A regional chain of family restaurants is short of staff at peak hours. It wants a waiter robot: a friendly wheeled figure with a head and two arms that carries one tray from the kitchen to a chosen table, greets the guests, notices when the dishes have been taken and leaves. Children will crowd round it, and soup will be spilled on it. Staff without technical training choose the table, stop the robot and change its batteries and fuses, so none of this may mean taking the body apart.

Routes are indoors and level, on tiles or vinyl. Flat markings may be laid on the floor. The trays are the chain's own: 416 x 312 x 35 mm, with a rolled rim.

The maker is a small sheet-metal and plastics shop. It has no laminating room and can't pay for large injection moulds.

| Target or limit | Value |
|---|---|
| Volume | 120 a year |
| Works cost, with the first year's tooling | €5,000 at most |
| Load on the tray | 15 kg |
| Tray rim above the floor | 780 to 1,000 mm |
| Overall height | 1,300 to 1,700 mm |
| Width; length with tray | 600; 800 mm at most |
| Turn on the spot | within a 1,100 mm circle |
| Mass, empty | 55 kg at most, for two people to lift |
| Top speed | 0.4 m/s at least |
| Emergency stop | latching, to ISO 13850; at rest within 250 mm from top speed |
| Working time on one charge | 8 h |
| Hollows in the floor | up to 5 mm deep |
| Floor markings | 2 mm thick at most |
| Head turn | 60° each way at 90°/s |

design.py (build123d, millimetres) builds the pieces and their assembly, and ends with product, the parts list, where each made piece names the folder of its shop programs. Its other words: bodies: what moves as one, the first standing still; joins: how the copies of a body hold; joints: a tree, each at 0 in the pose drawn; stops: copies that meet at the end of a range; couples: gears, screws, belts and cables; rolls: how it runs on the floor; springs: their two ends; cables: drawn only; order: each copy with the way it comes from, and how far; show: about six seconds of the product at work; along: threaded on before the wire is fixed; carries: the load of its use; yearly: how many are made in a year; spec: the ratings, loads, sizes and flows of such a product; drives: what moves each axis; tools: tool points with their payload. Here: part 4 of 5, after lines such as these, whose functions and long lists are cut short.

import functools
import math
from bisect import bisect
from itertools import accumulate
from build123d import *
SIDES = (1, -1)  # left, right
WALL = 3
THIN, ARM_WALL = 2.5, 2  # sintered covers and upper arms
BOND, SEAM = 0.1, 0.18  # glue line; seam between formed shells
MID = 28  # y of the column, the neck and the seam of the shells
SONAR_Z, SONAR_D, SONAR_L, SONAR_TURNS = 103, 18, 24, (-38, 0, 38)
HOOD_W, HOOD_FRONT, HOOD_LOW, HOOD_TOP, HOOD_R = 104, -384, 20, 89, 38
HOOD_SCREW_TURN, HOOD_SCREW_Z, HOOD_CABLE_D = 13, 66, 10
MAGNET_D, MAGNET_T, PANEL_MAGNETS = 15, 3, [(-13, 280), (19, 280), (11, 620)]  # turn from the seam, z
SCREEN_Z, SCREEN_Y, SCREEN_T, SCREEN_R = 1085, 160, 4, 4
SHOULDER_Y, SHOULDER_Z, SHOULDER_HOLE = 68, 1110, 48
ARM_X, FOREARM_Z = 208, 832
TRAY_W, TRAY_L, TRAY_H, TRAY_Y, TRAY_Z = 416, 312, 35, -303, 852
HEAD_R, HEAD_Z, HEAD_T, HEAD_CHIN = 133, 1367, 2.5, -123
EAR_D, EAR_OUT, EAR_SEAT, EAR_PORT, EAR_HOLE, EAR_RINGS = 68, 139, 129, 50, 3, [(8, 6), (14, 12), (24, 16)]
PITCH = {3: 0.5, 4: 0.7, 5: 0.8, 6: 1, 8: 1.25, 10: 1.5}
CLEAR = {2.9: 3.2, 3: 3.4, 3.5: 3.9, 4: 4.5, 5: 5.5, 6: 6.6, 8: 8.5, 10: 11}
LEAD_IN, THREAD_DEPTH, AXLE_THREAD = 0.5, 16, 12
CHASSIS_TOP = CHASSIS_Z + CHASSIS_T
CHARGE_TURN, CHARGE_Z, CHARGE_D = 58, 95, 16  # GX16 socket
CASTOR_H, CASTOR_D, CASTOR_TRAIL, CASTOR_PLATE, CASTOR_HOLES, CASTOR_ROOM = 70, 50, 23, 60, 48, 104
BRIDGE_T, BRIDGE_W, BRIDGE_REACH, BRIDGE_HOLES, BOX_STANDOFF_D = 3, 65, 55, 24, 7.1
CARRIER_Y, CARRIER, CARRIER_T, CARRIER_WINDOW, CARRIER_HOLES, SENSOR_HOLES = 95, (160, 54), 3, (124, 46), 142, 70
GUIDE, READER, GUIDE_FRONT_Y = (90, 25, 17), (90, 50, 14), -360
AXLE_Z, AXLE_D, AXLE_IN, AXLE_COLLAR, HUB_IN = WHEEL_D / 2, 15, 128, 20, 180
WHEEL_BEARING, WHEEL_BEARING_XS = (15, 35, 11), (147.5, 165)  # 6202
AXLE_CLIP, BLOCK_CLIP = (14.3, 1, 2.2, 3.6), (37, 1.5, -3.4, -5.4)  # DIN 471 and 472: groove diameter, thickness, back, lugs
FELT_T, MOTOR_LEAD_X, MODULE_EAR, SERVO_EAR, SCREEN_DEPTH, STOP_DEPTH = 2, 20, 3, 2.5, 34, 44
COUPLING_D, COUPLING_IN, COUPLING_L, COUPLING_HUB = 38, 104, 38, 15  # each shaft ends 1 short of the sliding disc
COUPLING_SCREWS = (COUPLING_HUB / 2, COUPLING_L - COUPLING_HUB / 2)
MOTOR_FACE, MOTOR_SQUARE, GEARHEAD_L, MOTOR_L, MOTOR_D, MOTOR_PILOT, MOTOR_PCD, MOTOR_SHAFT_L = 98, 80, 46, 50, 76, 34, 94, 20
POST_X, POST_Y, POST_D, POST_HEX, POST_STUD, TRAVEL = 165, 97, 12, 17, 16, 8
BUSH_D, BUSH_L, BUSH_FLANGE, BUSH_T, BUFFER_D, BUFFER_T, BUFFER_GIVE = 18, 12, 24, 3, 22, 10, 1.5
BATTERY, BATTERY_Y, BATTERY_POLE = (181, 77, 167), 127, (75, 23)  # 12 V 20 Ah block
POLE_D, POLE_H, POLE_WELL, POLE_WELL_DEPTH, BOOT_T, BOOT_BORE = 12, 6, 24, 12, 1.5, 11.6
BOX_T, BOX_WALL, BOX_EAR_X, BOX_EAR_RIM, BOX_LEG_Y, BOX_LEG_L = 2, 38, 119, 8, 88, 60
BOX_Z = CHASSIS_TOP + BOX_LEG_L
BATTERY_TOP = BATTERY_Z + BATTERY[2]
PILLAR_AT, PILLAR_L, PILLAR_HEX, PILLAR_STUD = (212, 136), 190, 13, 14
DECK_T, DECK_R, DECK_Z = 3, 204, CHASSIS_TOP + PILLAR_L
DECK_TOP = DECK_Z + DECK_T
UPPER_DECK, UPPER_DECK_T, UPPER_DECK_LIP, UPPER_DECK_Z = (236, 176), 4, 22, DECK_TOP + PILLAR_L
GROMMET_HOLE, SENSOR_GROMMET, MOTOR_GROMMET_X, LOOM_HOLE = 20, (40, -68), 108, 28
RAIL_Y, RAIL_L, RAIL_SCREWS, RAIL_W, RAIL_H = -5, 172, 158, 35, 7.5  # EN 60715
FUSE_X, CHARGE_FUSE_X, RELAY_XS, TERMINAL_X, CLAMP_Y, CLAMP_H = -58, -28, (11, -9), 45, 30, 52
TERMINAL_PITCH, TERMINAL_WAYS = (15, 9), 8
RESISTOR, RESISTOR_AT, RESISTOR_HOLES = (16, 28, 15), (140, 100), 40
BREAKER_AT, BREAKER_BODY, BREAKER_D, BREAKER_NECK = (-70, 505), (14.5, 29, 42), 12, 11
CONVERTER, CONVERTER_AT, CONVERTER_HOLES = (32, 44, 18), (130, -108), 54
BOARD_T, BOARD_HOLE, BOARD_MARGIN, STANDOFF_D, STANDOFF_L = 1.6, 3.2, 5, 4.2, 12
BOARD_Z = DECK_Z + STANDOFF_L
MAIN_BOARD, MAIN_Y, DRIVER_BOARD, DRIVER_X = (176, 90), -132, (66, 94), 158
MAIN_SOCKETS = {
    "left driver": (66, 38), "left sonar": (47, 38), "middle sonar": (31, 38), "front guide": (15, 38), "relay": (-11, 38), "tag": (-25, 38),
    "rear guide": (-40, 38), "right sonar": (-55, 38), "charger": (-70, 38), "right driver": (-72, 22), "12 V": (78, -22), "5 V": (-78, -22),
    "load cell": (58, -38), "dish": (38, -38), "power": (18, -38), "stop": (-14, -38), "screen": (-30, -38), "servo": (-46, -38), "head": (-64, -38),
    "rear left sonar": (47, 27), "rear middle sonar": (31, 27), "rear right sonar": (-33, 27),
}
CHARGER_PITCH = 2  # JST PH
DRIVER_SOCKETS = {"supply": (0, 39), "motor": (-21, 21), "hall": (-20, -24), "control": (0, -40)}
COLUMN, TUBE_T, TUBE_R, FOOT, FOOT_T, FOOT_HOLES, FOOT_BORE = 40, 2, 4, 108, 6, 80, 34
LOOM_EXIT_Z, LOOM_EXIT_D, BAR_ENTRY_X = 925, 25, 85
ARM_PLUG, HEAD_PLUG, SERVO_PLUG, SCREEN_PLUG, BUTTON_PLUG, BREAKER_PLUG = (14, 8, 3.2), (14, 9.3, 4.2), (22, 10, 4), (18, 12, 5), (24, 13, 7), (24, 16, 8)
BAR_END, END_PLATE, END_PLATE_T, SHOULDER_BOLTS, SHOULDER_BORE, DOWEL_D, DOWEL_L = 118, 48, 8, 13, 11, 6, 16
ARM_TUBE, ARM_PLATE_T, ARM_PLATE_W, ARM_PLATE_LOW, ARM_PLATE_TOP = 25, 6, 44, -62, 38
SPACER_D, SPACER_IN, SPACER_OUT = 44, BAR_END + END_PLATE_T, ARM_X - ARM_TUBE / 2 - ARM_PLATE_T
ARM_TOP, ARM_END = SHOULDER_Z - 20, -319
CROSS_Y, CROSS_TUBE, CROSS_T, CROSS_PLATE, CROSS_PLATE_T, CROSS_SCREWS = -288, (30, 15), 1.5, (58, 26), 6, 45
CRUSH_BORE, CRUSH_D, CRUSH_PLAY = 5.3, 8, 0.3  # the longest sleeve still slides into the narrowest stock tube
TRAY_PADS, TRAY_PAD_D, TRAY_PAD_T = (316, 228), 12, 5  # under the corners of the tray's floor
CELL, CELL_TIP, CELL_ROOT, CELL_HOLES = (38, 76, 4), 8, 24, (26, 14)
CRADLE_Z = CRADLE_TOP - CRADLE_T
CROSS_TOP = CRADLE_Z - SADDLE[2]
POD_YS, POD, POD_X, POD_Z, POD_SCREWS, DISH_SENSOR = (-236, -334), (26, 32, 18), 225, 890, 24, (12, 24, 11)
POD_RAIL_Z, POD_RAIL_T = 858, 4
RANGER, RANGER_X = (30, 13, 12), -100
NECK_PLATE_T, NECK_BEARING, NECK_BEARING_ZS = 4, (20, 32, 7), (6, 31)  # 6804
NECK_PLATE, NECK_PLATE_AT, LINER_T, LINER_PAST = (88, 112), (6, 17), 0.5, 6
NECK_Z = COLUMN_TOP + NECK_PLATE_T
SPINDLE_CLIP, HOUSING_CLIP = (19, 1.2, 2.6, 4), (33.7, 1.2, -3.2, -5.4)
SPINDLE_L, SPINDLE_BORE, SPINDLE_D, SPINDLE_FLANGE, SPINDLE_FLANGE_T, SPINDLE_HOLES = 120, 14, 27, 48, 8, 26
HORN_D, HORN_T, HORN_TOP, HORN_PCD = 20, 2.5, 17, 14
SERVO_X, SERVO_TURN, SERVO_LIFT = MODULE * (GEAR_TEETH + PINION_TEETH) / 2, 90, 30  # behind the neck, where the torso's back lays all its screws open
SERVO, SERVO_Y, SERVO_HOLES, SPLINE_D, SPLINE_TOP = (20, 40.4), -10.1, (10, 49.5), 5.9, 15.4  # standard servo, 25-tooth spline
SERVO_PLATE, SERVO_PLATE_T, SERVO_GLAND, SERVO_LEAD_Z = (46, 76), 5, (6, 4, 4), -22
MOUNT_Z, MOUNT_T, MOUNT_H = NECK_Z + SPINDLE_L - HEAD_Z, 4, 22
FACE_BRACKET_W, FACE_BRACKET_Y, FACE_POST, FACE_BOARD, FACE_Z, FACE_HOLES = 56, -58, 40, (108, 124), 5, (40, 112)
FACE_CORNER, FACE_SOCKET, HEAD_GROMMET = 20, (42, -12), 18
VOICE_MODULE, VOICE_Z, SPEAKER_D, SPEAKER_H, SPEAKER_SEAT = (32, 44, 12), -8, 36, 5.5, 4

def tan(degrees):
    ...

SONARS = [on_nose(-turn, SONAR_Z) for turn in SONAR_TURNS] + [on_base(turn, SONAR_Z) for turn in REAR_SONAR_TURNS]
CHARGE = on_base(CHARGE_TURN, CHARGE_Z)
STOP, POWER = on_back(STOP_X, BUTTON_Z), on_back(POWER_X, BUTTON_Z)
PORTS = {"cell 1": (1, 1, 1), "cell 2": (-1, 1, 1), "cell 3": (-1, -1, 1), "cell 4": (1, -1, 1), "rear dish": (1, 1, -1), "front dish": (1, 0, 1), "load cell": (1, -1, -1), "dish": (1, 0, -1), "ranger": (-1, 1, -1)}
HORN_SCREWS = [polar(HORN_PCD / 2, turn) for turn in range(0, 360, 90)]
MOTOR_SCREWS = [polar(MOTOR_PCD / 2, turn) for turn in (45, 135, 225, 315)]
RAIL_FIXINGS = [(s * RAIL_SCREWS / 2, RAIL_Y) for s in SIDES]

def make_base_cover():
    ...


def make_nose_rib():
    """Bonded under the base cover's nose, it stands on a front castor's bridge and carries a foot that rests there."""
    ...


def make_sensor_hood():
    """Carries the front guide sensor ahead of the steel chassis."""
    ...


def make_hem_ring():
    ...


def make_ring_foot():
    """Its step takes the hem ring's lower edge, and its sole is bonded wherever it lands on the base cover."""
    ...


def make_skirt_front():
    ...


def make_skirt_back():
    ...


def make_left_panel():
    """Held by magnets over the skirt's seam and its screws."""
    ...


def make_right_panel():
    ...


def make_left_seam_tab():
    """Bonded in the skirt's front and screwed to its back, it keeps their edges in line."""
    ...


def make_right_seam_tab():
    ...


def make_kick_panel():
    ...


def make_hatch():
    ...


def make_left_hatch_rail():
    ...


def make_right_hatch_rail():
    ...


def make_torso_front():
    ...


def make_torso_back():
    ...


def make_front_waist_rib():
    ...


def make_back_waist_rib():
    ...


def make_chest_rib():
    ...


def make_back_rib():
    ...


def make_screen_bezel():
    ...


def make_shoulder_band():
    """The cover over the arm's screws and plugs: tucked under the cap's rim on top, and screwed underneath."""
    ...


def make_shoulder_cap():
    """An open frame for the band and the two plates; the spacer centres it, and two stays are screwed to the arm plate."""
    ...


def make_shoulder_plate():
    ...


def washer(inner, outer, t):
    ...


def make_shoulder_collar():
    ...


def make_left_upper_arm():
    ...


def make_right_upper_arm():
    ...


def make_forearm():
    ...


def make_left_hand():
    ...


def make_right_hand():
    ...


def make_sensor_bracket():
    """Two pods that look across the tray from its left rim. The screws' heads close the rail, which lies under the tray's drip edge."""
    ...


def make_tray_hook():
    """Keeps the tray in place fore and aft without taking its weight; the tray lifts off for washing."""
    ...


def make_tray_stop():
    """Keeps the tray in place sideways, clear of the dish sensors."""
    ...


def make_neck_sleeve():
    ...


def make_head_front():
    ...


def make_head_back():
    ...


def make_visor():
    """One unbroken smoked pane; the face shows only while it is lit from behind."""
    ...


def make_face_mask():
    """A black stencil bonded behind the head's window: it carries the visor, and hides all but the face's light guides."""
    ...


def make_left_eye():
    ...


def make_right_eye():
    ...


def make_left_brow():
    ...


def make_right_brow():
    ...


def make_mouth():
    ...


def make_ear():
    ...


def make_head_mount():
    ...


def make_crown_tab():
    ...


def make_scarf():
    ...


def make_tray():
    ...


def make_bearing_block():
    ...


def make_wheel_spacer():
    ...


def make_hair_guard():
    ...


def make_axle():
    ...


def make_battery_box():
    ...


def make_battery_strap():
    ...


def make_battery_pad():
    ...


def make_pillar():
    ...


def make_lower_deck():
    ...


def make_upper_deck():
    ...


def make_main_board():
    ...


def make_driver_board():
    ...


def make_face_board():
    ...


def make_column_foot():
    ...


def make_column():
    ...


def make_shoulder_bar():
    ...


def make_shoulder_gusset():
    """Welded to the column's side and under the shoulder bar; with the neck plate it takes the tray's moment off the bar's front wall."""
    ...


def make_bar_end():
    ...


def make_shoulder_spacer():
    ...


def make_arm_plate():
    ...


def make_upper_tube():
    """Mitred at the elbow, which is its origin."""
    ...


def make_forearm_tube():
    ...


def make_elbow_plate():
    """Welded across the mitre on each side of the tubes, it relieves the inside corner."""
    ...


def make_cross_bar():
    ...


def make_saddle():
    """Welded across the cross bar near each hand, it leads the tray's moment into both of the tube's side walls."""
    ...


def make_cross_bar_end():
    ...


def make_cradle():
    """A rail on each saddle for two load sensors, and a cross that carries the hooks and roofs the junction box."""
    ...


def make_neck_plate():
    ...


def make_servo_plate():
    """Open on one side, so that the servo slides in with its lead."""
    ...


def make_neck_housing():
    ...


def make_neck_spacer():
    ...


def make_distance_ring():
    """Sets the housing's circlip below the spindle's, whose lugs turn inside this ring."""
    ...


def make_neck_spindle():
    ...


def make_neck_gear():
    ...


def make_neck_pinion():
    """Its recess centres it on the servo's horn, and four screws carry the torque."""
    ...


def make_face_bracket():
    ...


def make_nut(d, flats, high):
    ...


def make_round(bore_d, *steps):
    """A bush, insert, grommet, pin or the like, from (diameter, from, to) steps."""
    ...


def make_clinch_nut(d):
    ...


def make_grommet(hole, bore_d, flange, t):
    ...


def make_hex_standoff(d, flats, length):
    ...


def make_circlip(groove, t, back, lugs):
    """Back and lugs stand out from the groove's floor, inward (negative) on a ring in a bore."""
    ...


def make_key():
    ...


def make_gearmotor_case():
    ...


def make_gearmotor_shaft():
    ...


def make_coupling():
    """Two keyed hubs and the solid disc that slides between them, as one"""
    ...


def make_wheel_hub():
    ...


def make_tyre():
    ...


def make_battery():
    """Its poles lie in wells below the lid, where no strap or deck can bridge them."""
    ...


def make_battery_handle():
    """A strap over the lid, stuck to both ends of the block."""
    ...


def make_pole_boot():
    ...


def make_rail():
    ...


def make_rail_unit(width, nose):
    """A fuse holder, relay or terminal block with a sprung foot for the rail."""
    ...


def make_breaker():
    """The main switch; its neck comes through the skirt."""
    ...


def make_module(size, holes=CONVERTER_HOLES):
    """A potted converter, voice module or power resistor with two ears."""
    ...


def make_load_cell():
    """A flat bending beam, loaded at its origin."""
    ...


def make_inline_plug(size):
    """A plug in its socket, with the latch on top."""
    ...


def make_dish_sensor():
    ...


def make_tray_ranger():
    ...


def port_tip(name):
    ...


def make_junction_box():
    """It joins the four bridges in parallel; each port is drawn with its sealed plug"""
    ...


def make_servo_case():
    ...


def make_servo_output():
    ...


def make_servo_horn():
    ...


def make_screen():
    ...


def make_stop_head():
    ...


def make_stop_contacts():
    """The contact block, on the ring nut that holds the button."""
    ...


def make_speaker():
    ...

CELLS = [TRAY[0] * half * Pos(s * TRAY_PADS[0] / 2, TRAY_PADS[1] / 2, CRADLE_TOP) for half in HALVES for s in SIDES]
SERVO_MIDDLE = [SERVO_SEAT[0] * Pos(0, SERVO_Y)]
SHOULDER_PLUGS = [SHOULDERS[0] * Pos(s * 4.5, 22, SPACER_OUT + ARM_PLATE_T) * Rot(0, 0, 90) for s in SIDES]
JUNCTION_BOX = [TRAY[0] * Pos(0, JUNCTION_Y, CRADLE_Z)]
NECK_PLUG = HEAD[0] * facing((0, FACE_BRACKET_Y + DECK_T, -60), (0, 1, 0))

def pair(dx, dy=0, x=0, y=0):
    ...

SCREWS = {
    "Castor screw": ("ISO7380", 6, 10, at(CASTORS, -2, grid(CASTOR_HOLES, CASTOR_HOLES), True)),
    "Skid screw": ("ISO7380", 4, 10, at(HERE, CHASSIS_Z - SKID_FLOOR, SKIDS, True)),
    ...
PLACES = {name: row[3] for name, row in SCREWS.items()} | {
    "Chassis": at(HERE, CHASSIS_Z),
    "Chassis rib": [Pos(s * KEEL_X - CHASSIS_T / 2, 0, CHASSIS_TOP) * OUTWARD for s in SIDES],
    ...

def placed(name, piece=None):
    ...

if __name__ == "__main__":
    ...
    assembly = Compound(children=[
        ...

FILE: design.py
        *placed("Bush", make_round(POST_D, (BUSH_D, BUSH_T - BUSH_L, 0), (BUSH_FLANGE, 0, BUSH_T))),  # Bush
        *placed("Gearmotor case", make_gearmotor_case()),  # Gearmotor case
        *placed("Gearmotor shaft", make_gearmotor_shaft()),  # Gearmotor shaft
        *placed("Coupling", make_coupling()),  # Coupling
        *placed("Set screw", make_round(0, (4, -8, 0))),  # Set screw
        *placed("Bearing block", make_bearing_block()),  # Bearing block
        *placed("Wheel bearing outer", washer(21.6, *WHEEL_BEARING[1:])),  # Wheel bearing outer
        *placed("Wheel bearing inner", washer(AXLE_D, 21.4, WHEEL_BEARING[2])),  # Wheel bearing inner
        *placed("Wheel spacer", make_wheel_spacer()),  # Wheel spacer
        *placed("Block circlip", make_circlip(*BLOCK_CLIP)),  # Block circlip
        *placed("Axle circlip", make_circlip(*AXLE_CLIP)),  # Axle circlip
        *placed("Hair guard", make_hair_guard()),  # Hair guard
        *placed("Axle", make_axle()),  # Axle
        *placed("Key", make_key()),  # Key
        *placed("Wheel hub", make_wheel_hub()),  # Wheel hub
        *placed("Tyre", make_tyre()),  # Tyre
        *placed("Wheel washer", washer(CLEAR[6], 22, 2)),  # Wheel washer
        *placed("Battery box", make_battery_box()),  # Battery box
        *placed("Box standoff", washer(4, BOX_STANDOFF_D, BOX_Z - CASTOR_H)),  # Box standoff
        *placed("Box leg", make_hex_standoff(4, 7, BOX_LEG_L)),  # Box leg
        *placed("Clinch nut", make_clinch_nut(5)),  # Clinch nut
        *placed("Battery", make_battery()),  # Battery
        *placed("Battery handle", make_battery_handle()),  # Battery handle
        *placed("Pole boot", make_pole_boot()),  # Pole boot
        *placed("Battery strap", make_battery_strap()),  # Battery strap
        *placed("Battery pad", make_battery_pad()),  # Battery pad
        *placed("Pillar", make_pillar()),  # Pillar
        *placed("Pillar nut", make_nut(8, 13, 6.8)),  # Pillar nut
        *placed("Lower deck", make_lower_deck()),  # Lower deck
        *placed("Skirt nut", make_clinch_nut(4)),  # Skirt nut
        *placed("Upper deck", make_upper_deck()),  # Upper deck
        *placed("Grommet", make_grommet(GROMMET_HOLE, 15, 23, DECK_T)),  # Grommet
        *placed("Board standoff", washer(3, STANDOFF_D, STANDOFF_L)),  # Board standoff
        *placed("Main board", make_main_board()),  # Main board
        *placed("Driver board", make_driver_board()),  # Driver board
        *placed("Rail", make_rail()),  # Rail
        *placed("Fuse", make_rail_unit(18, 12)),  # Fuse
        *placed("Charge fuse", make_rail_unit(18, 12)),  # Charge fuse
        *placed("Breaker", make_breaker()),  # Breaker
        *placed("Breaker nut", make_nut(BREAKER_D, 17, 3)),  # Breaker nut
        *placed("Breaker plug", make_inline_plug(BREAKER_PLUG)),  # Breaker plug
        *placed("Relay", make_rail_unit(16, 18)),  # Relay
        *placed("Terminal block", make_rail_unit(48, 0)),  # Terminal block
        *placed("Logic converter", make_module(CONVERTER)),  # Logic converter
        *placed("Servo converter", make_module(CONVERTER)),  # Servo converter
        *placed("Brake resistor", make_module(RESISTOR, RESISTOR_HOLES)),  # Brake resistor
        *placed("Column foot", make_column_foot()),  # Column foot
        *placed("Column", make_column()),  # Column
        *placed("Loom grommet", make_grommet(LOOM_HOLE, 23, 32, UPPER_DECK_T)),  # Loom grommet
        *placed("Column grommet", make_grommet(LOOM_EXIT_D, 19, 29, TUBE_T)),  # Column grommet
        *placed("Column nut", make_nut(8, 13, 6.8)),  # Column nut
        *placed("Shoulder bar", make_shoulder_bar()),  # Shoulder bar
        *placed("Shoulder gusset", make_shoulder_gusset()),  # Shoulder gusset
        *placed("Bar end", make_bar_end()),  # Bar end
        *placed("Dowel", make_round(0, (DOWEL_D, 0, DOWEL_L))),  # Dowel
        *placed("Shoulder spacer", make_shoulder_spacer()),  # Shoulder spacer
        *placed("Arm plate", make_arm_plate()),  # Arm plate
        *placed("Upper tube", make_upper_tube()),  # Upper tube
        *placed("Forearm tube", make_forearm_tube()),  # Forearm tube
        *placed("Elbow plate", make_elbow_plate()),  # Elbow plate
        *placed("Crush sleeve", washer(CRUSH_BORE, CRUSH_D, ARM_TUBE - 2 * TUBE_T - CRUSH_PLAY)),  # Crush sleeve
        *placed("Cross bar", make_cross_bar()),  # Cross bar
        *placed("Cross bar end", make_cross_bar_end()),  # Cross bar end
        *placed("Saddle", make_saddle()),  # Saddle
        *placed("Load sensor", make_load_cell()),  # Load sensor
        *placed("Cradle", make_cradle()),  # Cradle
        *placed("Tray pad", make_round(0, (TRAY_PAD_D, -TRAY_PAD_T, 0))),  # Tray pad
        *placed("Tray hook", make_tray_hook()),  # Tray hook
        *placed("Tray stop", make_tray_stop()),  # Tray stop
        *placed("Tray", make_tray()),  # Tray
        *placed("Sensor bracket", make_sensor_bracket()),  # Sensor bracket
        *placed("Dish sensor", make_dish_sensor()),  # Dish sensor
        *placed("Junction box", make_junction_box()),  # Junction box
        *placed("Tray ranger", make_tray_ranger()),  # Tray ranger
        *placed("Neck plate", make_neck_plate()),  # Neck plate
        *placed("Neck housing", make_neck_housing()),  # Neck housing
        *placed("Neck bearing outer", washer(24, *NECK_BEARING[1:])),  # Neck bearing outer
        *placed("Neck bearing inner", washer(NECK_BEARING[0], 23.8, NECK_BEARING[2])),  # Neck bearing inner
        *placed("Neck spacer", make_neck_spacer()),  # Neck spacer
        *placed("Distance ring", make_distance_ring()),  # Distance ring
        *placed("Housing circlip", make_circlip(*HOUSING_CLIP)),  # Housing circlip
        *placed("Spindle circlip", make_circlip(*SPINDLE_CLIP)),  # Spindle circlip
        *placed("Neck spindle", make_neck_spindle()),  # Neck spindle
        *placed("Neck liner", washer(SPINDLE_BORE - 2 * (BOND + LINER_T), SPINDLE_BORE - 2 * BOND, LINER_PAST + SPINDLE_L + MOUNT_T)),  # Neck liner
        *placed("Neck gear", make_neck_gear()),  # Neck gear
        *placed("Neck pinion", make_neck_pinion()),  # Neck pinion
        *placed("Servo standoff", make_hex_standoff(4, 7, SERVO_LIFT - SERVO_PLATE_T)),  # Servo standoff
        *placed("Servo plate", make_servo_plate()),  # Servo plate
        *placed("Servo case", make_servo_case()),  # Servo case
        *placed("Servo output", make_servo_output()),  # Servo output
        *placed("Servo horn", make_servo_horn()),  # Servo horn
        *placed("Servo plug", make_inline_plug(SERVO_PLUG)),  # Servo plug
        *placed("Base cover", make_base_cover()),  # Base cover
        *placed("Nose rib", make_nose_rib()),  # Nose rib
        *placed("Sensor hood", make_sensor_hood()),  # Sensor hood
        *placed("Sonar", make_round(0, (SONAR_D - 1, -SONAR_L, -2 * WALL), (SONAR_D + 0.6, -2 * WALL, 0), (SONAR_D + 3, 0, 1.2))),  # Sonar
        *placed("Charge socket", make_round(0, (CHARGE_D, -14, 0), (19, 0, 2), (CHARGE_D, 2, 8))),  # Charge socket
        *placed("Socket nut", make_nut(CHARGE_D, 19, 3)),  # Socket nut
        *placed("Hem ring", make_hem_ring()),  # Hem ring
        *placed("Ring foot", make_ring_foot()),  # Ring foot
        *placed("Skirt front", make_skirt_front()),  # Skirt front
        *placed("Skirt back", make_skirt_back()),  # Skirt back
        *placed("Left seam tab", make_left_seam_tab()),  # Left seam tab
        *placed("Right seam tab", make_right_seam_tab()),  # Right seam tab
        *placed("Left panel", make_left_panel()),  # Left panel
        *placed("Right panel", make_right_panel()),  # Right panel
        *placed("Magnet", make_round(0, (MAGNET_D, 0, MAGNET_T))),  # Magnet
        *placed("Kick panel", make_kick_panel()),  # Kick panel
        *placed("Hatch", make_hatch()),  # Hatch
        *placed("Left hatch rail", make_left_hatch_rail()),  # Left hatch rail
        *placed("Right hatch rail", make_right_hatch_rail()),  # Right hatch rail
        *placed("Hatch insert", make_round(4, (5, -6, 0))),  # Hatch insert
        *placed("Front waist rib", make_front_waist_rib()),  # Front waist rib
        *placed("Back waist rib", make_back_waist_rib()),  # Back waist rib
        *placed("Chest rib", make_chest_rib()),  # Chest rib
        *placed("Back rib", make_back_rib()),  # Back rib
        *placed("Torso front", make_torso_front()),  # Torso front
        *placed("Torso back", make_torso_back()),  # Torso back
        *placed("Screen bezel", make_screen_bezel()),  # Screen bezel
        *placed("Screen", make_screen()),  # Screen
        *placed("Stop button", make_round(18, (22, -13, 0), (29.5, 0, 11))),  # Stop button
        *placed("Stop head", make_stop_head()),  # Stop head
        *placed("Stop contacts", make_stop_contacts()),  # Stop contacts
        *placed("Power button", make_round(0, (17, -30, -16), (19, -16, 0), (22, 0, 2), (14.5, 2, 2.3))),  # Power button
        *placed("Button nut", make_nut(19, 22, 3)),  # Button nut
        *placed("Button plug", make_inline_plug(BUTTON_PLUG)),  # Button plug
        *placed("Screen plug", make_inline_plug(SCREEN_PLUG)),  # Screen plug
        *placed("Shoulder cap", make_shoulder_cap()),  # Shoulder cap
        *placed("Shoulder band", make_shoulder_band()),  # Shoulder band
        *placed("Shoulder plate", make_shoulder_plate()),  # Shoulder plate
        *placed("Shoulder collar", make_shoulder_collar()),  # Shoulder collar
        *placed("Left upper arm", make_left_upper_arm()),  # Left upper arm
        *placed("Right upper arm", make_right_upper_arm()),  # Right upper arm
        *placed("Forearm", make_forearm()),  # Forearm
        *placed("Left hand", make_left_hand()),  # Left hand
        *placed("Right hand", make_right_hand()),  # Right hand
        *placed("Neck sleeve", make_neck_sleeve()),  # Neck sleeve
        *placed("Scarf", make_scarf()),  # Scarf
        *placed("Head mount", make_head_mount()),  # Head mount
        *placed("Shoulder liner", make_round(SHOULDER_BORE - 1, (SHOULDER_BORE - 2 * BOND, 0, SPACER_OUT + ARM_PLATE_T - BAR_END + 1))),  # Shoulder liner
        *placed("Arm plug", make_inline_plug(ARM_PLUG)),  # Arm plug
        *placed("Head grommet", make_round(SPINDLE_BORE, (HEAD_GROMMET - 2 * BOND, 0, DECK_T), (HEAD_GROMMET + 3, DECK_T, DECK_T + 1.5))),  # Head grommet
        *placed("Head plug", make_inline_plug(HEAD_PLUG)),  # Head plug
        *placed("Face bracket", make_face_bracket()),  # Face bracket
        *placed("Face standoff", make_hex_standoff(3, 5.5, FACE_POST)),  # Face standoff
        *placed("Face board", make_face_board()),  # Face board
        *placed("Voice module", make_module(VOICE_MODULE)),  # Voice module
        *placed("Head front", make_head_front()),  # Head front
        *placed("Head back", make_head_back()),  # Head back
        *placed("Crown tab", make_crown_tab()),  # Crown tab
        *placed("Visor", make_visor()),  # Visor
        *placed("Face mask", make_face_mask()),  # Face mask
        *placed("Left eye", make_left_eye()),  # Left eye
        *placed("Right eye", make_right_eye()),  # Right eye
        *placed("Left brow", make_left_brow()),  # Left brow
        *placed("Right brow", make_right_brow()),  # Right brow
        *placed("Mouth", make_mouth()),  # Mouth
        *placed("Ear", make_ear()),  # Ear
        *placed("Speaker", make_speaker()),  # Speaker
        *placed("Castor screw"),  # Castor screw
        *placed("Skid screw"),  # Skid screw
        *placed("Carrier screw"),  # Carrier screw
        *placed("Sensor screw"),  # Sensor screw
        *placed("Motor screw"),  # Motor screw
        *placed("Block screw"),  # Block screw
        *placed("Wheel screw"),  # Wheel screw
        *placed("Retainer screw"),  # Retainer screw
        *placed("Box screw"),  # Box screw
        *placed("Strap screw"),  # Strap screw
        *placed("Pillar screw"),  # Pillar screw
        *placed("Rail screw"),  # Rail screw
        *placed("Module screw"),  # Module screw
        *placed("Board screw"),  # Board screw
        *placed("Face screw"),  # Face screw
        *placed("Column screw"),  # Column screw
        *placed("Housing screw"),  # Housing screw
        *placed("Servo screw"),  # Servo screw
        *placed("Horn screw"),  # Horn screw
        *placed("Pinion screw"),  # Pinion screw
        *placed("Cover screw"),  # Cover screw
        *placed("Hood screw"),  # Hood screw
        *placed("Skirt screw"),  # Skirt screw
        *placed("Waist screw"),  # Waist screw
        *placed("Seam screw"),  # Seam screw
        *placed("Hatch screw"),  # Hatch screw
        *placed("Rib screw"),  # Rib screw
        *placed("Torso screw"),  # Torso screw
        *placed("Screen screw"),  # Screen screw
        *placed("Shoulder screw"),  # Shoulder screw
        *placed("Plate screw"),  # Plate screw
        *placed("Band screw"),  # Band screw
        *placed("Cap screw"),  # Cap screw
        *placed("Upper arm screw"),  # Upper arm screw
        *placed("Hand screw"),  # Hand screw
        *placed("Cross bar screw"),  # Cross bar screw
        *placed("Cell screw"),  # Cell screw
        *placed("Cradle screw"),  # Cradle screw
        *placed("Hook screw"),  # Hook screw
        *placed("Junction screw"),  # Junction screw
        *placed("Bracket screw"),  # Bracket screw
        *placed("Mount screw"),  # Mount screw
        *placed("Head screw"),  # Head screw
    ])


# ---------------------------------------------------------------- the product
STEEL, STAINLESS = "mild steel S235", "stainless steel 304"
ALUMINIUM, DECK_SHEET = "aluminium 6061-T6", "aluminium 5052-H32"
WHITE, BLUE, RED, GREY, BLACK, ZINC = "#f4f2ea gloss paint", "#2f52b4 gloss paint", "#ff3a1e plastic", "dark grey paint", "black plastic", "zinc steel"
CASTOR = "apparatus castor, swivelling, plate 60 x 60, rubber wheel 50 x 20, 70 high, 40 kg"
GEARMOTOR = "brushless gear motor 24 V 60 W 3000 rpm with Hall sensors, sealed 50:1 gearbox, 6 N m, flange 80, keyed shaft 15 x 20"
WHEEL = "drive wheel 150 x 40, polyurethane on aluminium, bore 15 H7 with keyway"
NECK_SERVO = "digital servo 40 x 20, metal gears, 270 deg, 5 V 2 A, 1.5 N m"
STOP_BUTTON = "emergency stop switch, 40 mm mushroom, M22, twist release, 1 NC 3 A"
PAYLOAD_KG, NECK_RANGE = 15, 60
ABOVE, BELOW, FRONT, BACK = (0, 0, 1), (0, 0, -1), (0, -1, 0), (0, 1, 0)


def made(material, finish, **more):
    return {"material": material, "finish": finish, **more}


def bought(name, material, finish, grams, *threads, **more):
    return {"bought": name, "material": material, "finish": finish, "grams": grams, **({"threads": list(threads)} if threads else {}), **more}


def female(d, spots, mouth, end, pitch=None):
    return [{"male": False, "d": d, "pitch": pitch or PITCH[d], "from": [x, y, mouth], "to": [x, y, end]} for x, y in spots]


def male(d, start, end, pitch=None):
    return {"male": True, "d": d, "pitch": pitch or PITCH[d], "from": [0, 0, start], "to": [0, 0, end]}


def circlip(name, grams):
    return bought(name, "spring steel", "blackened spring steel", grams, flexible=True)


def standoff(d, flats, length, grams):
    return bought(f"brass spacer bolt M{d} x {length}, male-female, {flats} across flats", "brass", "brass", grams, male(d, 0, -2 * d), *female(d, [(0, 0)], length, length - 2 * d))


def every(*names):
    return [f"{name}-{k + 1}" for name in names for k in range(len(PLACES[name]))]


def share(k, *names):
    """The first (0) or the second (1) half of the copies: as a rule those of the left or the right side."""
    return [copy for name in names for copy in every(name)[k * len(PLACES[name]) // 2:(k + 1) * len(PLACES[name]) // 2]]


def joined(how, first, second):
    """Each copy of the first piece with the copy of the second that it belongs to."""
    a, b = every(first), every(second)
    return [[copy, b[k * len(b) // len(a)], how] for k, copy in enumerate(a)]


def put(copies, way=None, travel=0, **more):
    copies = ([copies] if copies[0] == "@" else every(copies)) if isinstance(copies, str) else copies
    return {"put": copies, **({"from": list(way), "travel": travel} if way else {}), **more}


def axial(copies, travel=0, sign=1):
    """Steps that bring copies in along their own axes."""
    steps = {}
    for copy in every(copies) if isinstance(copies, str) else copies:
        name, _, number = copy.rpartition("-")
        way = tuple(round(sign * v, 4) + 0 for v in PLACES[name][int(number) - 1].z_axis.direction)
        steps.setdefault(way, put([], way, travel or SCREWS[name][2] + 5))["put"].append(copy)
    return list(steps.values())


def group(name, way, travel, *steps):
    return [{"group": name, "steps": list(steps)}, put("@" + name, way, travel)]


def bushes(k):
    return every("Bush")[2 * k:2 * k + 2] + every("Bush")[2 * k + 4:2 * k + 6]


def coupling_screws(k):
    return every("Set screw")[2 * k:2 * k + 2]


def drive_steps(k):
    out, inward = (SIDES[k], 0, 0), (-SIDES[k], 0, 0)
    near, far = ([f"Wheel bearing {ring}-{2 * k + n}" for ring in ("outer", "inner")] for n in (1, 2))
    return group(
        f"drive {k + 1}", ABOVE, 200,
        put(share(k, "Slide plate")), put(share(k, "Sleeve", "Motor plate"), BELOW, 100), *axial(bushes(k), 20),
        put(share(k, "Coupling"), BELOW, 90), put(share(k, "Gearmotor case", "Gearmotor shaft"), inward, 50), *axial(share(k, "Motor screw")),
        *group(f"axle unit {k + 1}", out, 60,
               put(share(k, "Bearing block")), put(far, inward, 45), put(share(k, "Wheel spacer"), inward, 35), put(near, inward, 25),
               put(share(k, "Block circlip"), inward, 15), put(share(k, "Hair guard"), out, 10), put(share(k, "Axle"), out, 70),
               put(share(k, "Axle circlip"), inward, 30), put(share(k, "Key"), ABOVE, 40)),
        *axial(share(k, "Block screw")), *axial(coupling_screws(k), 20),
        put(share(k, "Wheel hub", "Tyre"), out, 60), put(share(k, "Wheel washer"), out, 10), *axial(share(k, "Wheel screw")))


def panel_steps(k):
    magnets = share(1, "Magnet")[k * len(PANEL_MAGNETS):(k + 1) * len(PANEL_MAGNETS)]
    return group(f"side panel {k + 1}", (SIDES[k], 0, 0), 150, put(("Left panel", "Right panel")[k]), *axial(magnets, 10, -1))


def arm_steps(k):
    out, inward = (SIDES[k], 0, 0), (-SIDES[k], 0, 0)
    return [
        put(share(k, "Shoulder spacer"), out, 40),
        *group(f"arm {k + 1}", out, 80,
               put(share(k, "Upper tube")), put(share(k, "Forearm tube"), FRONT, 50), put(share(k, "Arm plate"), inward, 20),
               *(put([plate], (s, 0, 0), 20) for s, plate in zip(SIDES, share(k, "Elbow plate"))),
               put(("Left upper arm", "Right upper arm")[k], ABOVE, 360), *axial(share(k, "Upper arm screw")),
               put(share(k, "Forearm"), FRONT, 450), put([f"Dowel-{k + 3}"], inward, 20),
               *group(f"shoulder cap {k + 1}", inward, 110, put(share(k, "Shoulder cap")), put(share(k, "Shoulder collar"), inward, 20)), *axial(share(k, "Cap screw"))),
        *axial(share(k, "Shoulder screw"))]


def cable(d, finish, *corners, bodies=("frame", "frame"), change=1):
    """A cable along corners that it rounds at three and a half diameters; from corner number change on it lies on the second body."""
    p = [Vector(corner) for corner in corners]
    ways = [(b - a).normalized() for a, b in zip(p, p[1:])]
    through = [(0, p[0], ways[0])]
    for k in range(1, len(p) - 1):
        cut = 3.5 * d * tan(ways[k - 1].get_angle(ways[k]) / 2)
        through += [(k, p[k] - ways[k - 1] * cut, ways[k - 1]), (k, p[k] + ways[k] * cut, ways[k])]
    through.append((len(p) - 1, p[-1], ways[-1]))
    return {"d": d, "finish": finish + " rubber", "through": [[bodies[k >= change], [round(v, 2) for v in point], [round(v, 3) for v in way]] for k, point, way in through]}


def level(point, z):
    return (*point[:2], z)


def arch(d, finish, start, end, z, *via):
    return cable(d, finish, start, *(level(point, z) for point in (start, *via, end)), end)


def main_socket(name):
    return MAIN_SOCKETS[name][0], MAIN_Y + MAIN_SOCKETS[name][1], BOARD_Z + BOARD_T


def driver_socket(side, name):
    return side * DRIVER_X + DRIVER_SOCKETS[name][0], DRIVER_SOCKETS[name][1], BOARD_Z + BOARD_T


def clamp(x, y):
    return x, RAIL_Y + y, DECK_TOP + CLAMP_H


def terminal(rail, way):
    return clamp(TERMINAL_X + TERMINAL_PITCH[0] * ("plus", "switched", "minus").index(rail) - TERMINAL_PITCH[0], TERMINAL_PITCH[1] * (way - (TERMINAL_WAYS - 1) / 2))


def aside(point, dx, dy=0):
    return point[0] + dx, point[1] + dy, point[2]


def plug_end(place, end, size=ARM_PLUG, run=12):
    """A lead's last corner and its end, at one end (1 or -1) of an in-line plug."""
    return [tuple((place * Pos(end * (size[0] / 2 + off), 0, size[2] / 2)).position) for off in (run, 0)]


def pole(across, along):
    return across * BATTERY_POLE[0], BATTERY_Y + along * (BATTERY[1] / 2 + BATTERY_POLE[1]), BATTERY_TOP - POLE_WELL_DEPTH + POLE_H


def below_deck(start, z, side, dx, dy, low):
    """From a socket up to z, over, and down through a sensor grommet."""
    hole = (side * SENSOR_GROMMET[0] + dx, SENSOR_GROMMET[1] + dy)
    return [start, level(start, z), level(hole, z), level(hole, low)]


def up_column(name, dx, dy, top):
    """From a socket of the main board up the column, in its own lane."""
    start, lane = main_socket(name), (dx, MID + dy)
    return [start, level(start, 300 - 2 * dy), level(lane, 372 - dy), level(lane, top)]


def behind(place, depth, run):
    return [tuple((place * Pos(0, 0, -z)).position) for z in (depth + run, depth)]


def breaker_leads(start, z, tag):
    """One pole, from the rail to the plug behind the hatch, and from there up to the breaker."""
    plug = PLACES["Breaker plug"][0] * Pos(0, 4 * tag)
    (inlet, socket), (outlet, pin) = plug_end(plug, -1, BREAKER_PLUG, 26 + 4 * tag), plug_end(plug, 1, BREAKER_PLUG, 26 - 4 * tag)
    return [cable(4, "red", start, level(start, z), level(inlet, z), inlet, socket),
            cable(4, "red", pin, outlet, level(outlet, 450), *behind(PLACES["Breaker"][0] * Pos(0, 9 * tag), BREAKER_BODY[2], 30))]


def to_junction(name, run):
    """A lead's last corner and its end, at a port of the junction box."""
    return [tuple((JUNCTION_BOX[0] * Pos(aside(port_tip(name), PORTS[name][0] * off))).position) for off in (run, 0)]


def tray_leads():
    """The sensors' leads end in the junction box. The arm's two leave the tube's mouth inside the hand, and dip before they reach the box."""
    roots = [tuple((cell * Pos(0, CELL_TIP - CELL[1], CELL[2] / 2)).position) for cell in CELLS]
    pods, rail, under = [(POD_X - 9, y, POD_Z) for y in POD_YS], POD_RAIL_Z + POD_RAIL_T + 2, TRAY_Z - 3
    return [
        *(cable(1.5, "grey", (x, y, z), (x, lane := TRAY_Y + (22 if y > TRAY_Y else -31), z), (0.7 * x, lane, z), (0.6 * x, TRAY_Y - (16 if y > TRAY_Y else 31), z),
                (0.5 * x, TRAY_Y - (16 if y > TRAY_Y else 31), CRADLE_Z - 4), *to_junction(f"cell {k + 1}", 15)) for k, (x, y, z) in enumerate(roots)),
        cable(2, "black", pods[0], level(pods[0], rail), (204, -262, rail), (196, -266, rail), (182, -272, under), (122, -272, under), (116, TRAY_Y - 18, under), (116, TRAY_Y - 18, 829), *to_junction("rear dish", 45)),
        cable(2, "black", pods[1], level(pods[1], rail), (196, -330, rail), (182, -327, under), (100, -327, under), *to_junction("front dish", 20)),
        cable(2, "black", (RANGER_X + RANGER[0] / 2, *to_junction("ranger", 0)[1][1:]), to_junction("ranger", 0)[1]),
        *(cable(2.5, finish, *to_shoulder(name, lane, rise)) for name, finish, lane, rise in (("load cell", "grey", -1, 4), ("dish", "black", 1, 5))),
        *(cable(2.5, finish, *down_arm(lane), (ARM_X + 5.5 * lane, y := ARM_END - 13 + 2 * lane, FOREARM_Z - 6 * lane), (ARM_X - 28, y, FOREARM_Z - 3 - 3 * lane), (140, y, CROSS_TOP - CROSS_TUBE[1]), *to_junction(name, 50))
          for name, finish, lane in (("load cell", "grey", -1), ("dish", "black", 1))),
    ]


def back_leads():
    """Plugs on the frame part the torso's back and the servo from the loom. The loops behind them let the back come off by 250 while it is still plugged in."""
    button, screen, servo = (PLACES[name + " plug"][0] for name in ("Button", "Screen", "Servo"))
    stop_tag, gland = tuple((STOP * Pos(0, -19, -38)).position), tuple((SERVO_MIDDLE[0] * Pos(0, -SERVO[1] / 2 - SERVO_GLAND[1], SERVO_LEAD_Z)).position)
    loop = lambda dz: [*plug_end(button * Pos(0, dz), 1, BUTTON_PLUG, 60)[::-1], (-72, 76, 868 + dz), (-60, 84, 834 + dz), (70, 84, 834 + dz), (70 - dz, 80, 895 - dz)]
    inlet = lambda dz: plug_end(button * Pos(0, dz), -1, BUTTON_PLUG, 28 - dz)
    return [
        *(cable(3, finish, *up_column(name, dx, 7, z := LOOM_EXIT_Z - 4), (dx, y, z), (inlet(dz)[0][0], y, z), *inlet(dz)) for name, finish, dx, y, dz in (("stop", "yellow", 0, 72, -3), ("power", "blue", 5, 66, 3))),
        cable(3, "yellow", *loop(3), level(stop_tag, 905), stop_tag),
        cable(3, "blue", *loop(-3), (20, 84, 905), (20, 84, 940), *behind(POWER, 30, 20)),
        cable(2, "red", (POWER * Pos(8.5, 0, -26)).position, (STOP * Pos(-5, 0, -26)).position),
        cable(4, "grey", *up_column("screen", -5, 7, LOOM_EXIT_Z - 2), (-5, 66, LOOM_EXIT_Z - 2), (-60, 60, 960), (-60, 60, 1030), (-32, 90, 1075), *plug_end(screen, -1, SCREEN_PLUG, 24)),
        cable(4, "grey", *plug_end(screen, 1, SCREEN_PLUG, 22)[::-1], (-92, 91, 1035), (40, 84, 1035), (40, 100, 1068), (-40, 100, 1068), (-40, SCREEN_Y - SCREEN_DEPTH, 1068)),
        cable(3, "orange", *up_column("servo", 5, 0, LOOM_EXIT_Z), (5, 60, LOOM_EXIT_Z), (48, 60, 960), (48, 60, 1045), (32, 90, 1080), *plug_end(servo, 1, SERVO_PLUG, 22)),
        cable(3, "orange", gland, (plug_end(servo, -1, SERVO_PLUG, 20)[0][0], *gland[1:]), (96, 102, 1135), *plug_end(servo, -1, SERVO_PLUG, 20)),
    ]


def rear_sonar_leads():
    """Down through the deck, and aft between the pillars and the springs."""
    aft = lambda name, s, dx, dy, x: [*below_deck(main_socket(f"rear {name} sonar"), 268, s, dx, dy, 200), (s * x, -92, 200), (s * x, 140, 200)]
    left, middle, right = (behind(place, SONAR_L, run) for place, run in zip(SONARS[3:], (20, 11, 20)))
    return [cable(3, "grey", *aft("left", 1, 4.5, -1.5, 134), *left), cable(3, "grey", *aft("right", -1, -3, -3, 134), *right),
            cable(3, "grey", *aft("middle", 1, -4.5, -1.5, 128), (128, 180, 116), (98, middle[0][1], 116), *middle)]


def to_shoulder(name, lane, rise):
    """Out of the column, into the shoulder bar from below, and through the spacer to a plug under the left band."""
    dx, y, z = 5 * lane, SHOULDER_Y + 1.5 * lane, LOOM_EXIT_Z + rise
    corner, end = plug_end(SHOULDER_PLUGS[lane < 0], 1)
    return [*up_column(name, dx, -7, z), (dx, SHOULDER_Y - 4 * lane, z), (65, y, 965), (65, y, 1030), (BAR_ENTRY_X, y, 1070), (BAR_ENTRY_X, y, SHOULDER_Z),
            (corner[0] + 20, y, SHOULDER_Z), aside(corner, 20), corner, end]


def down_arm(lane):
    """From that plug through the left arm's tubes, where it is drawn in on the bench."""
    x = ARM_X + lane * 5.5
    return [*plug_end(SHOULDER_PLUGS[lane < 0], -1, run=5)[::-1], (x, SHOULDER_Y + 4 * lane, ARM_TOP + 5), (x, SHOULDER_Y, FOREARM_Z - 6 * lane)]

def cables():
    converter = lambda s, dx, dy: (s * CONVERTER_AT[0] + dx, CONVERTER_AT[1] + dy, DECK_TOP + CONVERTER[2])
    resistor = (*RESISTOR_AT, DECK_TOP + RESISTOR[2])
    near, far = RELAY_XS
    charge_leads = [("red", clamp(CHARGE_FUSE_X, -CLAMP_Y), 335), ("black", terminal("minus", 0), 339), ("white", aside(main_socket("charger"), -CHARGER_PITCH), 362)]
    sensor_top, head_floor = CHASSIS_TOP + CARRIER_T, HEAD_Z + MOUNT_Z
    voice = MID + FACE_BRACKET_Y + DECK_T + VOICE_MODULE[2]
    face = (FACE_SOCKET[0], MID + FACE_BRACKET_Y - FACE_POST, HEAD_Z + FACE_Z + FACE_SOCKET[1])
    return [
        arch(4, "red", pole(1, -1), pole(1, 1), 285),
        arch(4, "red", pole(-1, -1), clamp(FUSE_X, CLAMP_Y), 295),
        *breaker_leads(clamp(FUSE_X, -CLAMP_Y), 345, -1),
        *breaker_leads(terminal("plus", 7), 353, 1),
        arch(4, "black", pole(-1, 1), terminal("minus", 7), 312),
        # Two relays in series, each with its normally open contact and coil in front, its common and normally closed contact behind.
        # Plus runs through the near one to the far one and on to the switched rail; both normally closed contacts lead to the resistor
        arch(4, "red", terminal("plus", 4), clamp(near + 4, 5 - CLAMP_Y), 295),
        arch(3, "red", clamp(near + 4, CLAMP_Y - 5), clamp(far + 4, 5 - CLAMP_Y), 296),
        arch(4, "red", clamp(far + 4, CLAMP_Y - 5), terminal("switched", 6), 301),
        arch(2, "brown", clamp(far - 4, CLAMP_Y + 3), clamp(near - 7, CLAMP_Y + 3), 280),
        arch(3, "brown", clamp(near - 4, CLAMP_Y + 3), aside(resistor, 0, -9), 301, (125, 45)),
        arch(3, "black", aside(resistor, 0, 9), terminal("minus", 5), 306, (152, 30)),
        *(arch(2, "blue", aside(main_socket("relay"), dx), clamp(x - 4, -CLAMP_Y), 286) for dx, x in ((2, near), (-2, far))),
        # The drivers and the servo's converter hang on the switched rail, the logic's converter on the plus rail
        *(arch(3, finish, terminal(rail, way), aside(driver_socket(s, "supply"), dx), z - s * dx)
          for s, way, z in ((1, 4, 293), (-1, 3, 322)) for rail, finish, dx in (("switched", "red", -2), ("minus", "black", 2))),
        *(arch(3, finish, terminal(rail, way), converter(s, dx, 12 + dx), z - s * dx, (s * 80, CONVERTER_AT[1] + 12 + dx))
          for s, feed, way, z in ((1, "plus", 1, 294), (-1, "switched", 2, 310)) for rail, finish, dx in ((feed, "red", -3), ("minus", "black", 3))),
        *(arch(4, "red", converter(s, 0, -12), main_socket(rail), 260) for s, rail in zip(SIDES, ("12 V", "5 V"))),
        *(arch(4, "grey", main_socket(name + " driver"), driver_socket(s, "control"), 262, (s * 88, -46)) for s, name in zip(SIDES, ("left", "right"))),
        *(cable(d, finish, driver_socket(s, socket), level(driver_socket(s, socket), z), (s * MOTOR_GROMMET_X, y, z), (s * MOTOR_GROMMET_X, y, 178), (s * 64, y - 45, 172), (s * MOTOR_LEAD_X, y, 165),
                (s * MOTOR_LEAD_X, y, AXLE_Z + MOTOR_SQUARE / 2 + 3), bodies=("frame", name + " drive"), change=5)
          for s, name in zip(SIDES, ("left", "right")) for d, finish, socket, y, z in ((4.5, "black", "motor", 3, 268), (4, "grey", "hall", -3, 254))),
        *(cable(3, "grey", *below_deck(main_socket(name + " sonar"), 256, s, dx, 3, 150), *behind(place, SONAR_L, 25)) for name, s, dx, place in zip(("left", "middle", "right"), (1, 1, -1), (3, -3, -3), SONARS)),
        *rear_sonar_leads(),
        cable(3, "grey", *below_deck(main_socket("front guide"), 250, 1, 0, -3, 100), (40, -190, 100), (0, -265, HOOD_SCREW_Z), (0, GUIDE_FRONT_Y, HOOD_SCREW_Z), (0, GUIDE_FRONT_Y, HOOD_LOW + THIN + GUIDE[2])),
        cable(3, "grey", *below_deck(main_socket("tag"), 250, -1, 3, -3, 150), (-20, -CARRIER_Y, 80), (-20, -CARRIER_Y, sensor_top + READER[2])),
        cable(3, "grey", *below_deck(main_socket("rear guide"), 262, -1, 3, 3, 195), (0, -58, 150), (0, -58, 29), (0, 52, 29), (0, 64, 36), (0, CARRIER_Y - GUIDE[1] / 2, 36)),
        arch(3, "green", terminal("minus", 6), (*RAIL_FIXINGS[0], DECK_TOP + 4), 284),
        # The charge socket's plus, minus and third pin rise beside the batteries, clear of their way out
        arch(4, "red", terminal("plus", 5), clamp(CHARGE_FUSE_X, CLAMP_Y), 330),
        arch(2, "red", aside(main_socket("charger"), CHARGER_PITCH), clamp(CHARGE_FUSE_X + 5, -CLAMP_Y), 300),
        *(cable(3, finish, start, level(start, z), (126, 25, z), level((pin := behind(CHARGE * Pos(4 * k - 4, 0), 14, 36))[0], z), *pin) for k, (finish, start, z) in enumerate(charge_leads)),
        *back_leads(),
        cable(4, "grey", *up_column("head", 0, 0, 1060), (0, MID + 1, NECK_Z), (0, MID, head_floor + 25), (-24, MID + 20, head_floor + 60), *plug_end(NECK_PLUG, 1, HEAD_PLUG, 17), bodies=("frame", "head"), change=5),
        cable(4, "grey", *plug_end(NECK_PLUG, -1, HEAD_PLUG, 17)[::-1], (24, MID, HEAD_Z - 50), (0, MID, HEAD_Z + VOICE_Z - 12), (0, voice, HEAD_Z + VOICE_Z - 12), bodies=("head", "head")),
        cable(3, "red", (8, voice, face[2]), (8, voice + 16, face[2]), (face[0], voice + 16, face[2]), face, bodies=("head", "head")),
        *(cable(2.5, "black", (s * 8, voice, HEAD_Z + 5), (s * 8, MID, HEAD_Z + 5), (s * (EAR_SEAT + SPEAKER_SEAT - SPEAKER_H), MID, HEAD_Z + 5), bodies=("head", "head")) for s in SIDES),
        *tray_leads(),
    ]


PIECES = {name: {"bought": f"{standard} {'' if standard == 'TAPPING' else 'M'}{d}x{length}"} for name, (standard, d, length, _) in SCREWS.items()} | {
    "Chassis": made(STEEL, GREY),
    "Chassis rib": made(STEEL, GREY),
    "Castor bridge": made(STEEL, GREY),
    "Castor plate": bought(CASTOR, "zinc steel", ZINC, 86),
    "Castor fork": bought(CASTOR, "zinc steel", ZINC, 93),
    "Castor wheel": bought(CASTOR, "rubber", "grey", 33),
    "Castor nut": {"bought": "CLINCH M6"},
    "Skid": made("acetal (POM)", BLACK),
    "Sensor carrier": made("ABS", BLACK),
    "Guide sensor": bought("magnetic guide sensor, Hall array, 12 V 40 mA, 0-5 V output", "ABS", BLACK, 70, *female(4, pair(SENSOR_HOLES), 0, 9)),
    "Tag reader": bought("RFID reader 13.56 MHz, 5 V 80 mA", "ABS", "grey plastic", 60, *female(4, pair(SENSOR_HOLES), 0, 9)),
    "Post": made("steel C45", ZINC),
    "Post washer": {"bought": "ISO7089 M10"},
    "Post nut": {"bought": "ISO4032 M10"},
    "Buffer": made("rubber NBR", "black rubber"),
    "Spring": made("spring steel", "blackened steel"),
    "Retainer": made(ALUMINIUM, "aluminium"),
    "Slide plate": made(STEEL, ZINC),
    "Motor plate": made(STEEL, ZINC),
    "Sleeve": made(STEEL, ZINC),
    "Bush": bought("flanged sintered bush 12 x 18 x 12, flange 24 x 3", "sintered bronze SINT-A50, oil-soaked", "bronze, brass-coloured", 15),
    "Gearmotor case": bought(GEARMOTOR, "aluminium", "black paint", 1850, *female(6, MOTOR_SCREWS, 0, -14)),
    "Gearmotor shaft": bought(GEARMOTOR, "steel", "steel", 70),
    "Coupling": bought("Oldham coupling 38 x 38, bores 15 with keyways, 9 N m", "aluminium", "aluminium", 95, *({"male": False, "d": 4, "pitch": PITCH[4], "from": [COUPLING_D / 2, 0, z], "to": [AXLE_D / 2, 0, z]} for z in COUPLING_SCREWS)),
    "Set screw": {"bought": "ISO4026 M4x8"},
    "Bearing block": made(ALUMINIUM, "aluminium"),
    "Wheel bearing outer": {"bought": "BEARING 6202"},
    "Wheel bearing inner": {"bought": "BEARING 6202"},
    "Wheel spacer": made(ALUMINIUM, "aluminium"),
    "Block circlip": circlip("bore circlip DIN 472 35 x 1.5, groove 37 x 1.6", 3.5),
    "Axle circlip": circlip("shaft circlip DIN 471 15 x 1, groove 14.3 x 1.1", 0.7),
    "Hair guard": made("felt", "grey felt"),
    "Axle": made("steel C45", "blackened steel"),
    "Key": bought("feather key 5 x 5 x 12, DIN 6885 form A", "steel C45", "steel", 2.2),
    "Wheel hub": bought(WHEEL, "aluminium", "aluminium", 340),
    "Tyre": bought(WHEEL, "polyurethane", "#b8452a plastic", 200),
    "Wheel washer": bought("extra large washer ISO 7094, 6.6 x 22 x 2", "steel", ZINC, 5),
    "Battery box": made(DECK_SHEET, "aluminium"),
    "Box standoff": {"bought": "STANDOFF M4x14"},
    "Box leg": standoff(4, 7, BOX_LEG_L, 21),
    "Clinch nut": {"bought": "CLINCH M5"},
    "Battery": bought("sealed lead battery 12 V 20 Ah, 181 x 77 x 167, recessed poles", "ABS", BLACK, 6000),
    "Battery handle": bought("self-adhesive carrying strap 20 x 390, polyester filament tape, 15 kg", "PET", "white plastic", 4, flexible=True),
    "Pole boot": bought("insulating rubber boot for a 12 mm pole, push-on", "rubber", "black rubber", 1, flexible=True),
    "Battery strap": made(DECK_SHEET, "aluminium"),
    "Battery pad": made("foam", "black rubber"),
    "Pillar": made(ALUMINIUM, "aluminium", threads=[*female(8, [(0, 0)], 0, THREAD_DEPTH), male(8, PILLAR_L + 2.5, PILLAR_L + PILLAR_STUD)]),
    "Pillar nut": {"bought": "ISO4032 M8"},
    "Lower deck": made(DECK_SHEET, "aluminium"),
    "Skirt nut": {"bought": "CLINCH M4"},
    "Upper deck": made(DECK_SHEET, "aluminium"),
    "Grommet": bought("rubber grommet for a 20 mm hole, 20 x 15, 3 mm panel", "rubber", "black rubber", 2.2, flexible=True),
    "Board standoff": {"bought": "STANDOFF M3x12"},
    "Main board": made("FR4", "green"),
    "Driver board": made("FR4", "green"),
    "Rail": bought("top-hat rail EN 60715 35 x 7.5", "steel", ZINC, 62),
    "Fuse": bought("rail fuse holder with 20 A fuse 10 x 38, clip foot", "PA6", "white plastic", 60),
    "Charge fuse": bought("rail fuse holder with 6 A fuse 10 x 38, clip foot", "PA6", "white plastic", 60),
    "Breaker": bought("circuit breaker switch 10 A, 28 V DC, push on and off, neck M12 x 1", "PA6", BLACK, 30, male(BREAKER_D, 0, BREAKER_NECK, 1)),
    "Breaker nut": bought("panel nut M12 x 1", "brass", "nickel", 3, *female(BREAKER_D, [(0, 0)], 0, 3, 1)),
    "Breaker plug": bought("keyed in-line power plug and socket XT60, 2-way, 30 A", "PA6", "yellow plastic", 7),
    "Relay": bought("changeover power relay 16 A 30 V DC, coil 12 V 0.06 A, in a socket 16 wide with clip foot", "PA6", "grey plastic", 60),
    "Terminal block": bought("distribution terminal block, 3 rails of 8 ways, 32 A, clip foot", "PA6", "grey plastic", 90),
    "Logic converter": bought("DC converter module 24 V to 12 V 3 A", "ABS", BLACK, 45),
    "Servo converter": bought("DC converter module 24 V to 5 V 3 A", "ABS", BLACK, 45),
    "Brake resistor": bought("wirewound braking resistor 12 ohm in an aluminium housing, size 25", "aluminium", "aluminium", 16),
    "Column foot": made(STEEL, GREY),
    "Column": made(STEEL, GREY),
    "Loom grommet": bought("rubber grommet for a 28 mm hole, 28 x 23, 4 mm panel", "rubber", "black rubber", 3.5, flexible=True),
    "Column grommet": bought("rubber grommet for a 25 mm hole, 25 x 19, 2 mm panel", "rubber", "black rubber", 3, flexible=True),
    "Column nut": {"bought": "ISO4032 M8"},
    "Shoulder bar": made(STEEL, GREY),
    "Shoulder gusset": made(STEEL, GREY),
    "Bar end": made(STEEL, GREY),
    "Dowel": {"bought": "ISO2338 6x16"},
    "Shoulder spacer": made(ALUMINIUM, "aluminium"),
    "Arm plate": made(STEEL, GREY),
    "Upper tube": made(STEEL, GREY),
    "Forearm tube": made(STEEL, GREY),
    "Elbow plate": made(STEEL, GREY),
    "Crush sleeve": bought("round spacer sleeve 8 x 5.3, cut to length", "steel", ZINC, 4.6),
    "Cross bar": made(STAINLESS, "stainless steel"),
    "Cross bar end": made(STAINLESS, "stainless steel"),
    "Saddle": made(STAINLESS, "stainless steel"),
    "Load sensor": bought("planar beam strain-gauge load sensor 40 kg, 1200 ohm, matched for use in parallel, gauges potted to IP65, with lead and sealed plug, 5 V", "aluminium", "aluminium", 29),
    "Cradle": made(ALUMINIUM, "aluminium"),
    "Tray pad": {"bought": "FOOT 12x5"},
    "Tray hook": made("PA12", WHITE),
    "Tray stop": made("PA12", WHITE),
    "Tray": bought("catering tray 416 x 312 x 35, rolled rim", STAINLESS, "polished stainless steel", 950),
    "Sensor bracket": made("PA12", WHITE),
    "Dish sensor": bought("infrared reflex sensor, potted, with lead and sealed plug, 5 V 20 mA", "ABS", BLACK, 4),
    "Junction box": bought("potted sensor junction box IP67, 9 sealed M8 ports", "ABS", "grey plastic", 60),
    "Tray ranger": bought("infrared range sensor 100 to 800 mm, potted, with lead and sealed plug, 5 V 30 mA", "ABS", BLACK, 6),
    "Neck plate": made(STEEL, GREY),
    "Neck housing": made(ALUMINIUM, "aluminium"),
    "Neck bearing outer": {"bought": "BEARING 6804"},
    "Neck bearing inner": {"bought": "BEARING 6804"},
    "Neck spacer": made(ALUMINIUM, "aluminium"),
    "Distance ring": made(ALUMINIUM, "aluminium"),
    "Housing circlip": circlip("bore circlip DIN 472 32 x 1.2, groove 33.7 x 1.3", 2.2),
    "Spindle circlip": circlip("shaft circlip DIN 471 20 x 1.2, groove 19 x 1.3", 1.3),
    "Neck spindle": made(ALUMINIUM, "aluminium"),
    "Neck liner": bought("PVC sleeving 12.8 x 0.5, cut to length", "PVC", BLACK, 3.5),
    "Neck gear": made(ALUMINIUM, "aluminium"),
    "Neck pinion": made("acetal (POM)", "white plastic"),
    "Servo standoff": standoff(4, 7, SERVO_LIFT - SERVO_PLATE_T, 9),
    "Servo plate": made(ALUMINIUM, "aluminium"),
    "Servo case": bought(NECK_SERVO, "pa6, glass-filled", BLACK, 59),
    "Servo output": bought(NECK_SERVO, "brass", "brass", 1.2, *female(3, [(0, 0)], SPLINE_TOP, SPLINE_TOP - 6)),
    "Servo horn": bought("round servo horn 20 mm, 25-tooth spline, 4 x M3 on 14", "aluminium", "aluminium", 2.5, *female(3, HORN_SCREWS, HORN_TOP, HORN_TOP - HORN_T)),
    "Servo plug": bought("keyed in-line servo plug and socket, 3-way, 2.54 pitch, 3 A, self-adhesive", "PA6", BLACK, 1),
    "Base cover": made("ABS", "#27408f gloss paint"),
    "Nose rib": made("ABS", BLACK),
    "Sensor hood": made("PA12", "#2a2f9e paint"),
    "Sonar": bought("ultrasonic range sensor 18 mm, push-in rubber sleeve, open-collector echo, 5 V 15 mA", "rubber", BLACK, 14),
    "Charge socket": bought("keyed panel socket GX16, 3 shrouded female contacts, 7 A", "zinc", "nickel", 12, male(CHARGE_D, -14, 0, 1)),
    "Socket nut": bought("panel nut M16 x 1", "brass", "nickel", 3, *female(CHARGE_D, [(0, 0)], 0, 3, 1)),
    "Hem ring": made("ABS", BLUE),
    "Ring foot": made("ABS", BLACK),
    "Skirt front": made("ABS", WHITE),
    "Skirt back": made("ABS", WHITE),
    "Left seam tab": made("PA12", "white plastic"),
    "Right seam tab": made("PA12", "white plastic"),
    "Left panel": made("ABS", BLUE),
    "Right panel": made("ABS", BLUE),
    "Magnet": {"bought": "MAGNET 15x3"},
    "Kick panel": made("PA12", BLUE),
    "Hatch": made("ABS", WHITE),
    "Left hatch rail": made("PA12", "white plastic"),
    "Right hatch rail": made("PA12", "white plastic"),
    "Hatch insert": {"bought": "INSERT M4x6"},
    "Front waist rib": made("PA12", "white plastic"),
    "Back waist rib": made("PA12", "white plastic"),
    "Chest rib": made("PA12", "white plastic"),
    "Back rib": made("PA12", "white plastic"),
    "Torso front": made("ABS", WHITE),
    "Torso back": made("ABS", WHITE),
    "Screen bezel": made("PA12", WHITE),
    "Screen": bought("touch screen module 5 inch, serial, 12 V 0.3 A", "ABS", BLACK, 280),
    "Stop button": bought(STOP_BUTTON, "pa6", "yellow plastic", 14, male(22, -13, -0.5, 1.5)),
    "Stop head": bought(STOP_BUTTON, "pa6", "red plastic", 14),
    "Stop contacts": bought(STOP_BUTTON, "pa6", "grey plastic", 21, *female(22, [(0, 0)], 0, -11, 1.5)),
    "Power button": bought("latching push switch M19, stainless, 24 V 5 A", "stainless steel", "stainless steel", 18, male(19, -16, 0, 1)),
    "Button nut": bought("panel nut M19 x 1", "brass", "nickel", 3, *female(19, [(0, 0)], 0, 3, 1)),
    "Button plug": bought("keyed latching in-line plug and socket, 4-way, 2.5 pitch, 3 A, self-adhesive", "PA6", BLACK, 2),
    "Screen plug": bought("keyed in-line plug and socket, 4-way, 2.0 pitch, 2 A, self-adhesive", "PA6", "white plastic", 1),
    "Shoulder cap": made("PA12", WHITE),
    "Shoulder band": made("ABS", BLUE),
    "Shoulder plate": made("ABS", BLUE),
    "Shoulder collar": made("ABS", "#27408f gloss paint"),
    "Left upper arm": made("PA12", WHITE),
    "Right upper arm": made("PA12", WHITE),
    "Forearm": made("PVC", BLUE),
    "Left hand": made("PA12", WHITE),
    "Right hand": made("PA12", WHITE),
    "Neck sleeve": made("ABS", WHITE),
    "Scarf": bought("neckerchief 500 x 500, folded and tied", "fabric", "#4d7088 fabric", 30),
    "Head mount": made("PA12", "white plastic"),
    "Shoulder liner": bought("PVC sleeving 10 x 0.4, cut to length", "PVC", BLACK, 1.4),
    "Arm plug": bought("keyed in-line plug and socket, 5-way, 1.25 pitch, 1 A, self-adhesive", "PA6", "white plastic", 0.5),
    "Head grommet": bought("flanged cable grommet for an 18 mm hole, 18 x 14", "PVC", BLACK, 0.7),
    "Head plug": bought("keyed in-line plug and socket, 6-way, 1.25 pitch, 1 A, self-adhesive", "PA6", "white plastic", 0.7),
    "Face bracket": made(DECK_SHEET, "black anodised aluminium"),
    "Face standoff": standoff(3, 5.5, FACE_POST, 8),
    "Face board": made("FR4", "black"),
    "Voice module": bought("voice player module with amplifier and microphone, 5 V 0.3 A", "ABS", BLACK, 20),
    "Head front": made("ABS", WHITE),
    "Head back": made("ABS", WHITE),
    "Crown tab": made("PA12", "white plastic"),
    "Visor": made("acrylic", "#332b25 clear plastic"),
    "Face mask": made("ABS", BLACK),
    "Left eye": made("PETG", RED),
